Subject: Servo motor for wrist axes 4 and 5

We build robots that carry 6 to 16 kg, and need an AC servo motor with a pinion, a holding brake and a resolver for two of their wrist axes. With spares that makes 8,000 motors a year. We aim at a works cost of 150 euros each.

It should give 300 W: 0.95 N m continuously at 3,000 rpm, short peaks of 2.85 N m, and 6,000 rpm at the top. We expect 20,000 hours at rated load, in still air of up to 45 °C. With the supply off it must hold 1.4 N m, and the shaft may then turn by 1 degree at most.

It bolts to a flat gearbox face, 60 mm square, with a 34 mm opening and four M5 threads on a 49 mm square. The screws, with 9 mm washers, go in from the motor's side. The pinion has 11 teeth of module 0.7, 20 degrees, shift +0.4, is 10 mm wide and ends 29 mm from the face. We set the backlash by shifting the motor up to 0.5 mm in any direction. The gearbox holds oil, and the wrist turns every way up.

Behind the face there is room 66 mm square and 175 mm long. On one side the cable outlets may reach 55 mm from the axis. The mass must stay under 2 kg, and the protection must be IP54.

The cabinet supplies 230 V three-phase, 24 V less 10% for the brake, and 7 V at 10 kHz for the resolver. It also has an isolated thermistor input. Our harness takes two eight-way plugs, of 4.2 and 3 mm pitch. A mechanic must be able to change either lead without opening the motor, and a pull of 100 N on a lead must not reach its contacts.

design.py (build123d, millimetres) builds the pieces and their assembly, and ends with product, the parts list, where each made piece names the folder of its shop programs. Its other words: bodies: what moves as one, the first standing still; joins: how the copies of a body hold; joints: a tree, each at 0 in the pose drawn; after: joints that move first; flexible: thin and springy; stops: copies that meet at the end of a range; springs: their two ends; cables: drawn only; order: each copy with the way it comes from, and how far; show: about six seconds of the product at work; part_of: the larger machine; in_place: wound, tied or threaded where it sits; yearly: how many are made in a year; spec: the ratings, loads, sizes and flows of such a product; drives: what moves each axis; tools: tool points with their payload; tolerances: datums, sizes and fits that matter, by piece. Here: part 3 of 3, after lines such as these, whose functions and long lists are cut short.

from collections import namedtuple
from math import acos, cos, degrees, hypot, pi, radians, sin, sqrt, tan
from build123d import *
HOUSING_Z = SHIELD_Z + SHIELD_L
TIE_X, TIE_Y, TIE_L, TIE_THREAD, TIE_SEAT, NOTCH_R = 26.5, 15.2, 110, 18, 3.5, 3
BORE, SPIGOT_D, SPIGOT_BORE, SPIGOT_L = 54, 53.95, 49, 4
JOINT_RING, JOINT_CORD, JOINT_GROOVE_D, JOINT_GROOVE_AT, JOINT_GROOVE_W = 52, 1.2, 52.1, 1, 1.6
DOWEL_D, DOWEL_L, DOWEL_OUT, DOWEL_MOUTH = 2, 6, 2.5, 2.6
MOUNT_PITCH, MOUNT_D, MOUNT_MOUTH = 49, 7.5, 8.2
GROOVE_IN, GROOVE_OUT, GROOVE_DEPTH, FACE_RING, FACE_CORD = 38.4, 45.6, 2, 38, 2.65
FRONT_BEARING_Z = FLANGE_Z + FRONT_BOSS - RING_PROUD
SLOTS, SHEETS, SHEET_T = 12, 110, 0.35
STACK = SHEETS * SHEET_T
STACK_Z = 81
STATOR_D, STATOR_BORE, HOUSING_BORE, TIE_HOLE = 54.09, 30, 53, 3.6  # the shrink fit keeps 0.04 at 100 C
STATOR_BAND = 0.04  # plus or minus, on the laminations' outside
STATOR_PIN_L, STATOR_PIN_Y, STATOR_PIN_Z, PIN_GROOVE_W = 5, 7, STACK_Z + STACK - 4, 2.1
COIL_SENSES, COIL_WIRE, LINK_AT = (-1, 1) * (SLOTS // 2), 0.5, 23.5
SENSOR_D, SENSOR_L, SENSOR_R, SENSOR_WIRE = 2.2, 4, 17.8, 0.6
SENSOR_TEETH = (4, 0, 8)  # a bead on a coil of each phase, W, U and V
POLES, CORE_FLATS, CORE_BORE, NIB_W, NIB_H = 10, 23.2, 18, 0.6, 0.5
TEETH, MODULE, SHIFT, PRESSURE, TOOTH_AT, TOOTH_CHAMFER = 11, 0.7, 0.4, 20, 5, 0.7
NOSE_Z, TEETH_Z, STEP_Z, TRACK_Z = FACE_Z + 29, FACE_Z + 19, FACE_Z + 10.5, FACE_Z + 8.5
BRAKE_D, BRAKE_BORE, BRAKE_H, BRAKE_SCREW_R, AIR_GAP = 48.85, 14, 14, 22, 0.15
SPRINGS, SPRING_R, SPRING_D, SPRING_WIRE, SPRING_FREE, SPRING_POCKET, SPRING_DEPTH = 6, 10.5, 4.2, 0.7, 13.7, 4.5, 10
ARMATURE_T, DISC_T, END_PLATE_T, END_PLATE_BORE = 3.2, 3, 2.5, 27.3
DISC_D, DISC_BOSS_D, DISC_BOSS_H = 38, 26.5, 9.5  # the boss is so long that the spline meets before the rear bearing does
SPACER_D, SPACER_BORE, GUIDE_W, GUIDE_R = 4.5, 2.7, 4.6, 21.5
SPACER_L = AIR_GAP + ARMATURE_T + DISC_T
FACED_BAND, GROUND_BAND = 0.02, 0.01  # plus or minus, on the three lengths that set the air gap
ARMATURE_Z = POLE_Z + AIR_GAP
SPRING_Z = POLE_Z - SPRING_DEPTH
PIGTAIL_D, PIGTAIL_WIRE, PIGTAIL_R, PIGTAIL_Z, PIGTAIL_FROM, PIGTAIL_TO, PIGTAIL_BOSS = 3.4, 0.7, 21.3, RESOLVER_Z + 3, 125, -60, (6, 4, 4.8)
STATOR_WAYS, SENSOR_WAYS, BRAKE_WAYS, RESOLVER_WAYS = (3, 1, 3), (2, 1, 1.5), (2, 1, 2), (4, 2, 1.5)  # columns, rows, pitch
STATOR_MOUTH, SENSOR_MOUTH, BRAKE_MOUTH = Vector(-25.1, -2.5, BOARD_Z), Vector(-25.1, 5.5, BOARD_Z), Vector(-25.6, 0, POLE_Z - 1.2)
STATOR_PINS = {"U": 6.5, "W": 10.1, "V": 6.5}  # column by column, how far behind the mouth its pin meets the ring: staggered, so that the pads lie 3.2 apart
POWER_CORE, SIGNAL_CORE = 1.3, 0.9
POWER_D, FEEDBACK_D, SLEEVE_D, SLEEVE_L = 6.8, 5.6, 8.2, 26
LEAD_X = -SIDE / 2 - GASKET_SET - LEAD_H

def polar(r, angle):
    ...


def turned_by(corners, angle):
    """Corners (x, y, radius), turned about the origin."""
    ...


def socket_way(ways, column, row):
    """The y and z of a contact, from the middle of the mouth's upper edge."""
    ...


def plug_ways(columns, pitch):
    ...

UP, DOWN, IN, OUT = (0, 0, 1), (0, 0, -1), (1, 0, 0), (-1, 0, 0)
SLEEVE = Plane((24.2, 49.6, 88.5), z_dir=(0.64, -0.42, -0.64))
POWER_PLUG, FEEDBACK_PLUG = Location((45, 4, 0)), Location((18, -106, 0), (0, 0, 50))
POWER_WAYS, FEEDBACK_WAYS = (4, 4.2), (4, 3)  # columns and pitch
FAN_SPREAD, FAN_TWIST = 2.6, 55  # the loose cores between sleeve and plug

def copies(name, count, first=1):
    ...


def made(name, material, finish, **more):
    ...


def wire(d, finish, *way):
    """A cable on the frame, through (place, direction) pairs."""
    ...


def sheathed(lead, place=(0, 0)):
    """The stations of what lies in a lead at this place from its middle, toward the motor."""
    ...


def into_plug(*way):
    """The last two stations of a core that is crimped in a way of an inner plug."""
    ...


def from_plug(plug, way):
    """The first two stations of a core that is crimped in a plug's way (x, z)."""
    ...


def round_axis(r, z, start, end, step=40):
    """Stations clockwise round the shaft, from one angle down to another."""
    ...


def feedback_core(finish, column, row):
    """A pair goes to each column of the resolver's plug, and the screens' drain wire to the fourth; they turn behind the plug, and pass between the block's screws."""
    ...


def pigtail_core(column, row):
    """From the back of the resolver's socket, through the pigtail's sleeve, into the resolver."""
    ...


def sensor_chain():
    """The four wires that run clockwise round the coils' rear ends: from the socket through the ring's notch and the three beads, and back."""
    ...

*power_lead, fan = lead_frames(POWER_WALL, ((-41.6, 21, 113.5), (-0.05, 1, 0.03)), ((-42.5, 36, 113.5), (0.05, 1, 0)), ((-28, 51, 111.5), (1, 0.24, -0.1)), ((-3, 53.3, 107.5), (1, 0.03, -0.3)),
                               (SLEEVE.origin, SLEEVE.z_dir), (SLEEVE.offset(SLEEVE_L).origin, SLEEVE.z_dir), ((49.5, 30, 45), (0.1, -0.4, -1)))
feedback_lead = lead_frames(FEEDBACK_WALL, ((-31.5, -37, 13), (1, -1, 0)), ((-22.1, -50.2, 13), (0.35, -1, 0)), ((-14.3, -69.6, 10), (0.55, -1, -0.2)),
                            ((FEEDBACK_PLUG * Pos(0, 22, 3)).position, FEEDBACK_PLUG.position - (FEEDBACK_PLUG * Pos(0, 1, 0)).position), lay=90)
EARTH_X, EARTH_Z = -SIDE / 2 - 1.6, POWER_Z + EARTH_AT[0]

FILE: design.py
power_cores = [
    *[(POWER_CORE, f"{colour} plastic", place, into_plug(STATOR_MOUTH, STATOR_WAYS, list(STATOR_PINS).index(name), 0))
      for name, colour, place in (("U", "red", (-0.6, 0.7)), ("V", "black", (-0.8, -2.1)), ("W", "#4a2c20", (-0.3, -0.7)))],
    # the earth core has the most slack, so that it is the last to part
    (POWER_CORE, "#8a9a1e plastic", (-1.7, -0.5), [((-41.7, -4, 68), (0, -0.6, -1)), ((-37.5, -8, 59), (1, 0, -0.8)), ((EARTH_X, -2, EARTH_Z), (0, 1, 0)), ((EARTH_X, 1, EARTH_Z), (0, 1, 0))]),
    *[(SIGNAL_CORE, "grey plastic", place, into_plug(SENSOR_MOUTH, SENSOR_WAYS, column, 0)) for column, place in enumerate(((0.2, 1.7), (1.3, 1.9)))],
    *[(POWER_CORE, "blue plastic", place, [((LEAD_X - 1.1, socket_way(BRAKE_WAYS, column, 0)[0], EARTH_Z), DOWN), *into_plug(BRAKE_MOUTH, BRAKE_WAYS, column, 0)])
      for column, place in enumerate(((-1, 2), (-2, 0.8)))],
]
feedback_cores = [feedback_core(finish, *divmod(k, 2))
                  for k, finish in enumerate(("white plastic", "grey plastic", "red plastic", "black plastic", "yellow plastic", "blue plastic", "tin"))]

stator_sheets, rotor_sheets = copies("Stator lamination", SHEETS), copies("Rotor lamination", SHEETS)
front_bearing, rear_bearing = (["Front bearing inner ring-1", "Front bearing outer ring-1"], ["Rear bearing inner ring-1", "Rear bearing outer ring-1"])
coils = [f"{'Clockwise' if sense > 0 else 'Anticlockwise'} coil-{COIL_SENSES[:k + 1].count(sense)}" for k, sense in enumerate(COIL_SENSES)]
insulators, terminal_pins = ["Tooth insulator-1", "Terminal insulator-1"], copies("Terminal pin", SLOTS)
WINDING = "enamelled copper winding wire 0.45 mm, solderable, class H, 57 turns"
RESOLVER = "frameless resolver size 15 with slotted flange, 8 mm D-bore and 90 mm leads, 7 V 10 kHz, one speed"

product = {
    "name": "Wrist-axis AC servo motor with pinion, 300 W, with brake and resolver",
    "yearly": 8000,
    "part_of": "industrial robot's wrist drive, axis 4 or 5",
    "pieces": {
        **made("Front flange", "aluminium A380", "aluminium"),  # left bare
        **made("Housing", "aluminium 6063-T6", "black paint"),
        **made("Rear shield", "aluminium A380", "black paint"),
        **made("Rear cover", "aluminium A380", "black paint"),
        **made("Tie screw", "bolt steel 23MnB4", "blackened steel", threads=[{"male": True, "d": 3, "pitch": 0.5, "from": [0, 0, -TIE_L], "to": [0, 0, TIE_THREAD - TIE_L]}]),
        **made("Bearing plate", "spring steel", "blackened steel", flexible=True),
        **made("Stator lamination", "electrical steel M270-35A", "steel"),
        **made("Rotor lamination", "electrical steel M270-35A", "steel"),
        **made("Tooth insulator", "PA6-GF30 V0", "#e4dcc0 plastic"),
        **made("Terminal insulator", "PA6-GF30 V0", "#e4dcc0 plastic"),
        **made("Connection ring", "FR4", "green"),
        **made("Ring cover", "PA6-GF30 V0", "#e4dcc0 plastic"),
        **made("Shaft", "case-hardening steel 16MnCr5", "steel"),
        **made("Balance ring", "brass C360", "brass"),
        **made("Brake hub", "free-cutting steel 11SMnPb30", "blackened steel"),
        **made("Friction disc", "bakelite", "#5a4630 plastic"),  # a phenolic friction compound, of friction 0.35
        **made("Brake body", "free-cutting steel 11SMnPb30", "zinc steel"),
        **made("Brake spring", "spring steel", "steel"),
        **made("Armature", "steel DC01", "nickel"),
        **made("Brake end plate", "steel DC01", "nickel"),
        **made("Brake spacer", "free-cutting steel 11SMnPb30", "blackened steel"),
        **made("Resolver spacer", "brass C360", "brass"),
        **made("Tail washer", "free-cutting steel 11SMnPb30", "zinc steel"),
        **made("Outlet block", "PA6-GF30 V0", "black plastic"),
        **made("Feedback block", "PA6-GF30 V0", "black plastic"),
        **made("Limiter", "brass C360", "brass"),
        **made("Outlet gasket", "rubber NBR", "black rubber"),
        **made("Feedback gasket", "rubber NBR", "black rubber"),
        **made("Power grommet", "rubber NBR", "black rubber"),
        **made("Feedback grommet", "rubber NBR", "black rubber"),
        **made("Rating label", "PET", "#c8c8c8 plastic"),
        "Face O-ring": {"bought": f"ORING {FACE_RING}x{FACE_CORD}", "material": "rubber NBR", "finish": "black rubber"},
        "Joint O-ring": {"bought": f"ORING {JOINT_RING}x{JOINT_CORD}", "material": "rubber NBR", "finish": "black rubber"},
        "Shaft seal": {"bought": "radial shaft seal DIN 3760 AS 16x28x7 FKM", "material": "rubber FKM", "finish": "black rubber", "grams": 5},
        # both bearings are ordered with FKM seals, and greased for life with a polyurea and ester grease for 160 C; balls and seals are not drawn
        "Front bearing outer ring": {"bought": "BEARING 6003"},
        "Front bearing inner ring": {"bought": "BEARING 6003"},
        "Rear bearing outer ring": {"bought": "BEARING 6000"},
        "Rear bearing inner ring": {"bought": "BEARING 6000"},
        "Circlip": {"bought": "circlip DIN 471 17x1", "material": "spring steel", "finish": "blackened steel", "grams": 0.8, "flexible": True},
        "Wave washer": {"bought": "wave spring washer 21x25.5x0.3 for a 26 mm bearing, free height 2.2, 40 N", "material": "spring steel", "finish": "blackened steel", "grams": 0.4, "flexible": True},
        "Slot liner": {"bought": "aramid slot insulation paper 0.25 mm, class H", "material": "card", "finish": "#eee6c8 plastic", "grams": 0.3},
        "Slot wedge": {"bought": "folded aramid paper slot wedge 0.25 mm, T section, class H", "material": "card", "finish": "#eee6c8 plastic", "grams": 0.2},
        "Ring band": {"bought": "aramid paper adhesive tape 0.2 x 10 mm, class H", "material": "card", "finish": "#eee6c8 plastic", "grams": 0.3},
        "Terminal pin": {"bought": "bobbin terminal pin 0.8 x 7.5, necked for moulding in, pointed, tinned", "material": "phosphor bronze", "finish": "tin", "grams": 0.03},
        # the wire is bought, and wound on the teeth by a needle; each coil is drawn as one solid
        "Clockwise coil": {"bought": WINDING, "material": "copper", "finish": "copper", "grams": 8.7},
        "Anticlockwise coil": {"bought": WINDING, "material": "copper", "finish": "copper", "grams": 8.7},
        "Thermistor": {"bought": "PTC thermistor bead of a triple chain DIN 44082, 130 C, with sleeved beads and PTFE leads for 4 kV", "finish": "blue plastic", "grams": 0.1},
        "Magnet": {"bought": "NdFeB N42SH loaf magnet 37.8x6.8x2.7", "finish": "nickel", "grams": 4.9},
        "Magnet band": {"bought": "glass fibre and epoxy banding tape 0.2 mm", "finish": "#2c2c28 plastic", "grams": 1.3},
        "Key": {"bought": "parallel key DIN 6885 A 4x4x8", "material": "steel C45", "finish": "steel", "grams": 0.9},
        "Brake coil": {"bought": "solenoid coil 24 V 11 W, 900 turns of 0.2 mm enamelled copper, potted with a 2-way socket", "material": "copper", "finish": "copper", "grams": 29},  # a bare field coil, with no plunger
        "Resolver stator": {"bought": RESOLVER, "finish": "steel", "grams": 58},
        "Resolver rotor": {"bought": RESOLVER, "finish": "steel", "grams": 22},
        "Cover screw": {"bought": "ISO4762 M3x12"},
        "Plate screw": {"bought": "ISO4762 M2.5x5"},
        "Spacer screw": {"bought": "ISO4762 M2.5x12"},
        "Brake screw": {"bought": "ISO4762 M2.5x8"},
        "Outlet screw": {"bought": "ISO4762 M2.5x10"},
        "Resolver screw": {"bought": "ISO4762 M3x8"},
        "Earth screw": {"bought": "ISO4762 M3x6"},
        "Tail screw": {"bought": "ISO4762 M4x10"},
        "Dowel": {"bought": f"ISO2338 {DOWEL_D}x{DOWEL_L}"},
        "Stator pin": {"bought": f"ISO2338 {DOWEL_D}x{STATOR_PIN_L}"},
        # one washer bites into the bare pad under the lug; the other, captive on the screw, locks it
        "Earth washer": {"bought": "serrated lock washer DIN 6798 A 3.2", "material": "spring steel", "finish": "zinc steel", "grams": 0.05},  # drawn without its teeth
        "Earth lug": {"bought": "ring terminal M3 for 0.5 mm2, tinned copper", "material": "copper", "finish": "tin", "grams": 0.4},
        "Power lead clamp": {"bought": "crimp flange and ferrule cable clamp 6.8, with grooved square flange", "material": "brass C260", "finish": "tin", "grams": 2},
        "Feedback lead clamp": {"bought": "crimp flange and ferrule cable clamp 5.6, with grooved square flange", "material": "brass C260", "finish": "tin", "grams": 2.3},
        "Stator socket": {"bought": "keyed right-angle header socket, 3 ways at 3 mm, closed back, staggered pins, 600 V 8 A", "material": "PA6-GF30 V0", "finish": "black plastic", "grams": 0.7},
        "Stator plug": {"bought": "keyed crimp plug with latch, 3 ways at 3 mm, 600 V 8 A", "material": "PA6", "finish": "#e8e2d0 plastic", "grams": 0.8},
        "Thermistor socket": {"bought": "keyed crimp socket with board pegs, 2 ways at 1.5 mm, 100 V 2 A", "material": "PA6-GF30 V0", "finish": "black plastic", "grams": 0.2},
        "Thermistor plug": {"bought": "keyed crimp plug with latch, 2 ways at 1.5 mm, 100 V 2 A", "material": "PA6", "finish": "#e8e2d0 plastic", "grams": 0.2},
        "Resolver socket": {"bought": "keyed snap-in panel crimp socket, 8 ways at 1.5 mm, 100 V 2 A", "material": "PA6", "finish": "black plastic", "grams": 0.6},
        "Brake plug": {"bought": "keyed crimp plug with latch, 2 ways at 2 mm, 100 V 2 A", "material": "PA6", "finish": "#e8e2d0 plastic", "grams": 0.2},
        "Resolver plug": {"bought": "keyed crimp plug with latch, 8 ways at 1.5 mm, 100 V 2 A", "material": "PA6", "finish": "#e8e2d0 plastic", "grams": 0.4},
        "Lead sleeve": {"bought": "heat-shrink sleeve 9.5, shrunk on the lead", "material": "HDPE", "finish": "black rubber", "grams": 0.5},
        "Power plug": {"bought": "keyed crimp plug, 8 ways at 4.2 mm, 600 V 9 A", "material": "PA6", "finish": "#e8e2d0 plastic", "grams": 4},
        "Feedback plug": {"bought": "keyed crimp plug, 8 ways at 3 mm, 250 V 5 A", "material": "PA6", "finish": "black plastic", "grams": 2},
    },

    "bodies": {
        "frame": ["Front flange-1"],
        # the friction disc turns with the rotor, but also floats along its hub by up to the air gap
        "rotor": ["Shaft-1", "Circlip-1", *copies("Balance ring", 2), *rotor_sheets, *copies("Magnet", POLES), "Magnet band-1", "Key-1", "Brake hub-1", "Friction disc-1",
                  front_bearing[0], rear_bearing[0], "Resolver spacer-1", "Resolver rotor-1", "Tail washer-1", "Tail screw-1"],
        "armature": ["Armature-1"],
    },
    "joins": [
        *[[a, b, "glue"] for sheets in (stator_sheets, rotor_sheets) for a, b in zip(sheets, sheets[1:])],
        *[[sheet, "Housing-1", "press"] for sheet in stator_sheets],
        *[[sheet, "Shaft-1", "press"] for sheet in rotor_sheets],
        *[[pin, "Housing-1", "press"] for pin in ("Stator pin-1", "Dowel-1", "Dowel-2")],
        ["Dowel-3", "Rear shield-1", "press"],
        # the insulators' pegs hold them while the coils are wound; the impregnating resin then bonds liners, wedges, coils and connection ring
        ["Tooth insulator-1", stator_sheets[-1], "press"],
        ["Terminal insulator-1", stator_sheets[0], "press"],
        *[["Terminal insulator-1", pin, "overmould"] for pin in terminal_pins],
        *[[liner, stator_sheets[SHEETS // 2], "glue"] for liner in copies("Slot liner", SLOTS)],
        *[[wedge, liner, "glue"] for wedge, liner in zip(copies("Slot wedge", SLOTS), copies("Slot liner", SLOTS))],
        *[[coil, insulator, "glue"] for coil in coils for insulator in insulators],
        *[[coil, pin, "solder"] for coil, pin in zip(coils, terminal_pins)],
        *[[piece, "Terminal insulator-1", "glue"] for piece in ("Connection ring-1", "Ring band-1")],
        *[[piece, "Connection ring-1", "solder"] for piece in (*terminal_pins, "Stator socket-1")],
        *[[piece, "Connection ring-1", "glue"] for piece in ("Thermistor socket-1", "Ring cover-1")],
        *[[bead, coils[k], "glue"] for bead, k in zip(copies("Thermistor", 3), SENSOR_TEETH)],
        # each magnet's main bond is to its flat on all the laminations; only its bonds to front ring and band are listed
        *[[magnet, piece, "glue"] for magnet in copies("Magnet", POLES) for piece in ("Balance ring-1", "Magnet band-1")],
        *[[piece, "Shaft-1", "press"] for piece in (*copies("Balance ring", 2), front_bearing[0], rear_bearing[0])],
        ["Brake hub-1", "Shaft-1", "glue"],  # retaining compound holds it against its shoulder; the key carries the torque
        ["Circlip-1", "Shaft-1", "snap"],
        # medium-strength thread locker, which a key undoes; on the outlet screws it also seals their holes, which run through
        *[[screw, piece, "glue"] for screws, piece in (
            (copies("Tie screw", 4), "Front flange-1"), (copies("Plate screw", 4), "Front flange-1"), (copies("Spacer screw", 3), "Brake body-1"), (copies("Brake screw", 3), "Brake body-1"),
            (copies("Resolver screw", 2), "Rear shield-1"), (copies("Cover screw", 4), "Rear shield-1"), (["Tail screw-1"], "Shaft-1"),
            (copies("Outlet screw", 4), "Housing-1"), (copies("Outlet screw", 2, 5), "Rear cover-1")) for screw in screws],
        [front_bearing[1], "Front flange-1", "glue"],
        ["Shaft seal-1", "Front flange-1", "press"],
        ["Face O-ring-1", "Front flange-1", "press"],
        ["Brake coil-1", "Brake body-1", "glue"],
        ["Stator plug-1", "Stator socket-1", "snap"],
        ["Brake plug-1", "Brake coil-1", "snap"],
        ["Thermistor plug-1", "Thermistor socket-1", "snap"],
        ["Resolver socket-1", "Rear cover-1", "snap"],
        ["Resolver plug-1", "Resolver socket-1", "snap"],
        ["Rating label-1", "Housing-1", "glue"],
    ],
    "tolerances": {
        # spacers, disc and armature keep the brake's air gap between 0.1 and 0.2, across which the hot coil still pulls
        **{name: {"datums": [[r, 0, 0]], "features": [{"at": [r, 0, length], "place": band}]} for name, r, length, band in (
            ("Brake spacer", (SPACER_BORE + SPACER_D) / 4, SPACER_L, FACED_BAND),
            ("Friction disc", (END_PLATE_BORE + DISC_D) / 4, DISC_T, FACED_BAND),
            ("Armature", (END_PLATE_BORE + DISC_D) / 4, ARMATURE_T, GROUND_BAND))},
        "Stator lamination": {"features": [{"at": [0, STATOR_D / 2, SHEET_T / 2], "size": [-STATOR_BAND, STATOR_BAND]}]},
        "Housing": {"features": [{"at": [0, BORE / 2, STACK_Z + STACK / 2 - HOUSING_Z], "size": "JS7"}]},
    },
    "joints": [
        {"name": "brake", "type": "slide", "on": "frame", "moves": "armature", "at": [0, 0, ARMATURE_Z], "axis": DOWN, "range": [0, AIR_GAP]},
        {"name": "axis", "type": "hinge", "on": "frame", "moves": "rotor", "at": [0, 0, FRONT_BEARING_Z], "axis": UP, "after": {"brake": AIR_GAP}},
    ],
    "stops": [
        {"joint": "brake", "at": 0, "between": ["Armature-1", "Friction disc-1"]},
        {"joint": "brake", "at": AIR_GAP, "between": ["Armature-1", "Brake body-1"]},
    ],
    # six springs of 25 N on two faces of 16 mm mean radius hold 1.7 N m, 1.8 times the rated torque;
    # the coil pulls the armature back with 420 N, and with 210 N at 100 C, 21.6 V and a gap of 0.2
    "springs": [{"copy": name, "from": ["frame", [*polar(SPRING_R, k * 360 / SPRINGS), SPRING_Z]], "to": ["armature", [*polar(SPRING_R, k * 360 / SPRINGS), ARMATURE_Z]]}
                for k, name in enumerate(copies("Brake spring", SPRINGS))],
    # With magnets at 100 C: 2.1 A give the rated torque, up to 6000 rpm, and 6.6 A the peak torque, up to 5000 rpm.
    "drives": [
        {"joint": "axis", "by": [coils[0], "Magnet-1"], "rated": 0.95, "peak": 2.85, "speed": 36000, "brake": True},
    ],
    "tools": [{"on": "Shaft-1", "at": [0, 0, NOSE_Z], "payload_kg": 0}],  # no weight hangs on the pinion; its tooth force is under loads
    # Supplies, all from the robot's cabinet, which fuses them, and whose stop circuit cuts the first two so that the springs hold the axis:
    #   230 V three-phase from the axis inverter, 2.1 A rated, 6.6 A peak: power plug 1 to 3, 0.5 mm2, through the stator plug to U, V and W on the connection ring
    #   24 V DC, 0.46 A, from the brake output: power plug 7 (plus) and 8, through the brake plug to the brake coil
    #   2.5 V from the drive's isolated thermistor input: power plug 5 and 6, through the thermistor plug to the three thermistors in series, with no track on the ring
    #   earth: power plug 4, 0.5 mm2, to the lug on the housing's bare pad; bare joint faces and screws bond flange, shield and cover to it
    #   7 V 10 kHz, 50 mA, from the measuring board: feedback plug 1 and 2, through the resolver plug and pigtail; sine and cosine return on 3 to 6
    #   the three pairs' screens: a drain wire from feedback plug 7, which the robot's harness takes to the measuring board's earth, through plug and pigtail to the resolver's case
    "cables": [
        # the two sheaths, each core from plug to plug, the resolver's pigtail and the thermistors' chain; the resolver's three twisted, screened pairs are drawn as plain wires
        wire(POWER_D, "black rubber", *sheathed(power_lead)),
        wire(FEEDBACK_D, "#cfc7a0 rubber", *sheathed(feedback_lead)),
        *[wire(d, finish, *from_plug(POWER_PLUG, way), *sheathed([fan], FAN_SPREAD * Vector(*turned_by([place], FAN_TWIST))), *sheathed(power_lead, place), *inside)
          for (d, finish, place, inside), way in zip(power_cores, plug_ways(*POWER_WAYS))],
        *[wire(d, finish, *from_plug(FEEDBACK_PLUG, way), *sheathed(feedback_lead, place), *inside) for (d, finish, place, inside), way in zip(feedback_cores, sorted(plug_ways(*FEEDBACK_WAYS), key=lambda way: (way[0], -way[1])))],
        wire(PIGTAIL_D, "white plastic", *round_axis(PIGTAIL_R, PIGTAIL_Z, PIGTAIL_FROM, PIGTAIL_TO)),
        *[wire(PIGTAIL_WIRE, finish, *pigtail_core(*divmod(k, 2))) for k, (_, finish, _, _) in enumerate(feedback_cores)],
        *[wire(SENSOR_WIRE, "grey plastic", *run) for run in sensor_chain()],
    ],
    "order": [
        {"group": "ring", "steps": [
            {"put": ["Connection ring-1"]},
            {"put": ["Stator socket-1"], "from": DOWN, "travel": 10}]},
        # the pins stand in the mould, and the insulator is moulded over them
        {"group": "terminals", "steps": [
            {"put": terminal_pins},
            {"put": ["Terminal insulator-1"], "from": UP, "travel": 10}]},
        {"group": "stator", "steps": [
            {"put": stator_sheets[:1]},
            *[{"put": [sheet], "from": UP, "travel": 5} for sheet in stator_sheets[1:]],
            {"put": copies("Slot liner", SLOTS), "from": UP, "travel": 45},
            {"put": ["Tooth insulator-1"], "from": UP, "travel": 10},
            {"put": ["@terminals"], "from": DOWN, "travel": 10},
            # the winder wraps each pair's two ends on their pins, and the wraps are dip-soldered
            *[{"put": [coil], "in_place": "wound"} for coil in coils[1:] + coils[:1]],
            {"put": copies("Slot wedge", SLOTS), "from": UP, "travel": 50},
            {"put": copies("Thermistor", 3), "from": DOWN, "travel": 10},
            {"put": ["@ring"], "from": DOWN, "travel": 10},
            {"put": ["Thermistor socket-1"], "from": DOWN, "travel": 10},
            {"put": ["Ring cover-1"], "from": DOWN, "travel": 10},
            {"put": ["Ring band-1"], "in_place": "wound"}]},
        {"group": "wound housing", "steps": [
            {"put": ["Housing-1"]},
            {"put": ["Dowel-1"], "from": UP, "travel": 10},
            {"put": ["Dowel-2"], "from": DOWN, "travel": 10},
            # the stator goes in on a mandrel that the front dowel clocks, and its pin follows while the housing is still hot
            {"put": ["@stator"], "from": UP, "travel": 75},
            {"put": ["Stator pin-1"], "from": IN, "travel": 10}]},
        {"group": "rotor", "steps": [
            {"put": ["Shaft-1"]},
            # the laminations go on as one bonded stack, in a fixture that turns a pole to the tail's flat, so that the resolver's slots reach zero
            *[{"put": [piece], "from": DOWN, "travel": 115} for piece in ("Balance ring-1", *rotor_sheets, "Balance ring-2")],
            *[{"put": [magnet], "from": [*polar(1, TOOTH_AT + k * 360 / POLES), 0], "travel": 10} for k, magnet in enumerate(copies("Magnet", POLES))],
            {"put": ["Magnet band-1"], "in_place": "wound"},
            {"put": ["Key-1"], "from": [*polar(1, TOOTH_AT), 0], "travel": 15},
            {"put": ["Brake hub-1"], "from": DOWN, "travel": 60},
            {"put": front_bearing, "from": UP, "travel": 55},
            {"put": ["Circlip-1"], "from": UP, "travel": 45}]},
        # the brake is closed over a mandrel, which centres the disc before the springs clamp it
        {"group": "brake", "steps": [
            {"put": ["Brake body-1"]},
            {"put": ["Brake coil-1"], "from": UP, "travel": 15},
            {"put": copies("Brake spring", SPRINGS), "from": UP, "travel": 15},
            {"put": ["Armature-1"], "from": UP, "travel": 10},
            {"put": copies("Brake spacer", 3), "from": UP, "travel": 10},
            {"put": ["Friction disc-1"], "from": UP, "travel": 10},
            {"put": ["Brake end plate-1"], "from": UP, "travel": 10},
            {"put": copies("Spacer screw", 3), "from": UP, "travel": 15}]},
        {"group": "rear end", "steps": [
            {"put": ["Rear shield-1"]},
            {"put": ["Dowel-3"], "from": UP, "travel": 10},
            {"put": ["Joint O-ring-2"], "from": UP, "travel": 10},
            {"put": ["Joint O-ring-3"], "from": DOWN, "travel": 10},
            {"put": ["Wave washer-1"], "from": UP, "travel": 20},
            {"put": rear_bearing, "from": UP, "travel": 20},
            {"put": ["@brake"], "from": UP, "travel": 10},
            {"put": copies("Brake screw", 3), "from": DOWN, "travel": 25}]},
        # the socket is snapped in once the resolver is set, with the cover held beside the motor on the pigtail
        {"group": "cover", "steps": [
            {"put": ["Rear cover-1"]},
            {"put": ["Resolver socket-1"], "path": [[11.5, 0, 0], [0, 0, 25]]}]},
        {"put": ["Front flange-1"]},
        {"put": ["Joint O-ring-1"], "from": DOWN, "travel": 10},
        {"put": ["@rotor"], "from": DOWN, "travel": 60},
        {"put": ["Bearing plate-1"], "from": DOWN, "travel": 130},
        {"put": copies("Plate screw", 4), "from": DOWN, "travel": 15},
        {"put": ["@wound housing"], "from": DOWN, "travel": 130},
        # The pinion is turned until the chamfered spline drops in; only then does the rear bearing reach its journal, and a sleeve through the shield's bore presses its inner ring home.
        # An anvil sleeve over the pinion backs the shaft on the seal track's shoulder, outside the flange, so that the front bearing carries none of that force.
        # For service a puller on the shield draws the rear end off again, brake and bearing with it.
        {"put": ["@rear end"], "from": DOWN, "travel": 60},
        {"put": copies("Tie screw", 4), "from": DOWN, "travel": 120},
        {"put": ["Resolver spacer-1"], "from": DOWN, "travel": 25},
        {"put": ["Resolver rotor-1", "Resolver stator-1"], "from": DOWN, "travel": 20},
        {"put": ["Tail washer-1"], "from": DOWN, "travel": 5},
        {"put": ["Tail screw-1"], "from": DOWN, "travel": 15},
        {"put": copies("Resolver screw", 2), "from": DOWN, "travel": 25},
        {"put": ["@cover"], "from": DOWN, "travel": 25},
        {"put": copies("Cover screw", 4), "from": DOWN, "travel": 35},
        {"put": ["Outlet gasket-1", "Feedback gasket-1"], "from": OUT, "travel": 10},
        # each lead comes finished, with its plugs, grommet and clamp; it is plugged in from outside, and its block is set over it
        {"put": ["Stator plug-1", "Thermistor plug-1", "Brake plug-1", "Resolver plug-1"], "from": OUT, "travel": 20},
        *[{"put": [piece], "from": OUT, "travel": 10} for piece in ("Earth washer-1", "Earth lug-1", "Earth washer-2", "Earth screw-1")],
        {"put": ["Power grommet-1", "Feedback grommet-1"], "from": OUT, "travel": 10},
        {"put": ["Power lead clamp-1", "Feedback lead clamp-1"], "from": OUT, "travel": 10},
        {"put": ["Outlet block-1", "Feedback block-1"], "from": OUT, "travel": 20},
        {"put": copies("Limiter", 6), "from": OUT, "travel": 20},
        {"put": copies("Outlet screw", 6), "from": OUT, "travel": 25},
        # sleeve and outer plugs are on the leads already, which are not pieces
        {"put": ["Lead sleeve-1"], "from": list(SLEEVE.z_dir), "travel": 30},
        {"put": ["Power plug-1", "Feedback plug-1"], "from": UP, "travel": 20},
        {"put": ["Rating label-1"], "from": IN, "travel": 5},
        {"put": ["Shaft seal-1"], "from": UP, "travel": 42},
        {"put": ["Face O-ring-1"], "from": UP, "travel": 36},
    ],
    "show": [
        {"move": {"brake": AIR_GAP}, "seconds": 0.4},
        {"move": {"axis": 900}, "seconds": 2.4},
        {"move": {"axis": 180}, "seconds": 2},
        {"move": {"axis": 360}, "seconds": 0.8},
        {"move": {"brake": 0}, "seconds": 0.4},
    ],
    "spec": {
        "grams": 1800,
        "volts": 230, "watts": 300, "ip": 54,  # the watts are those at the shaft
        "mates": [["Front flange-1", f"holes {MOUNT_PITCH}"]],
        # the peak torque, and the tooth force that it gives
        "loads": [{"joint": "axis", "newton_metres": 2.85}, {"on": "Shaft-1", "newtons": 790, "way": [1, 0, 0], "at": [0, 0, (TEETH_Z + NOSE_Z) / 2]}],
    },
}
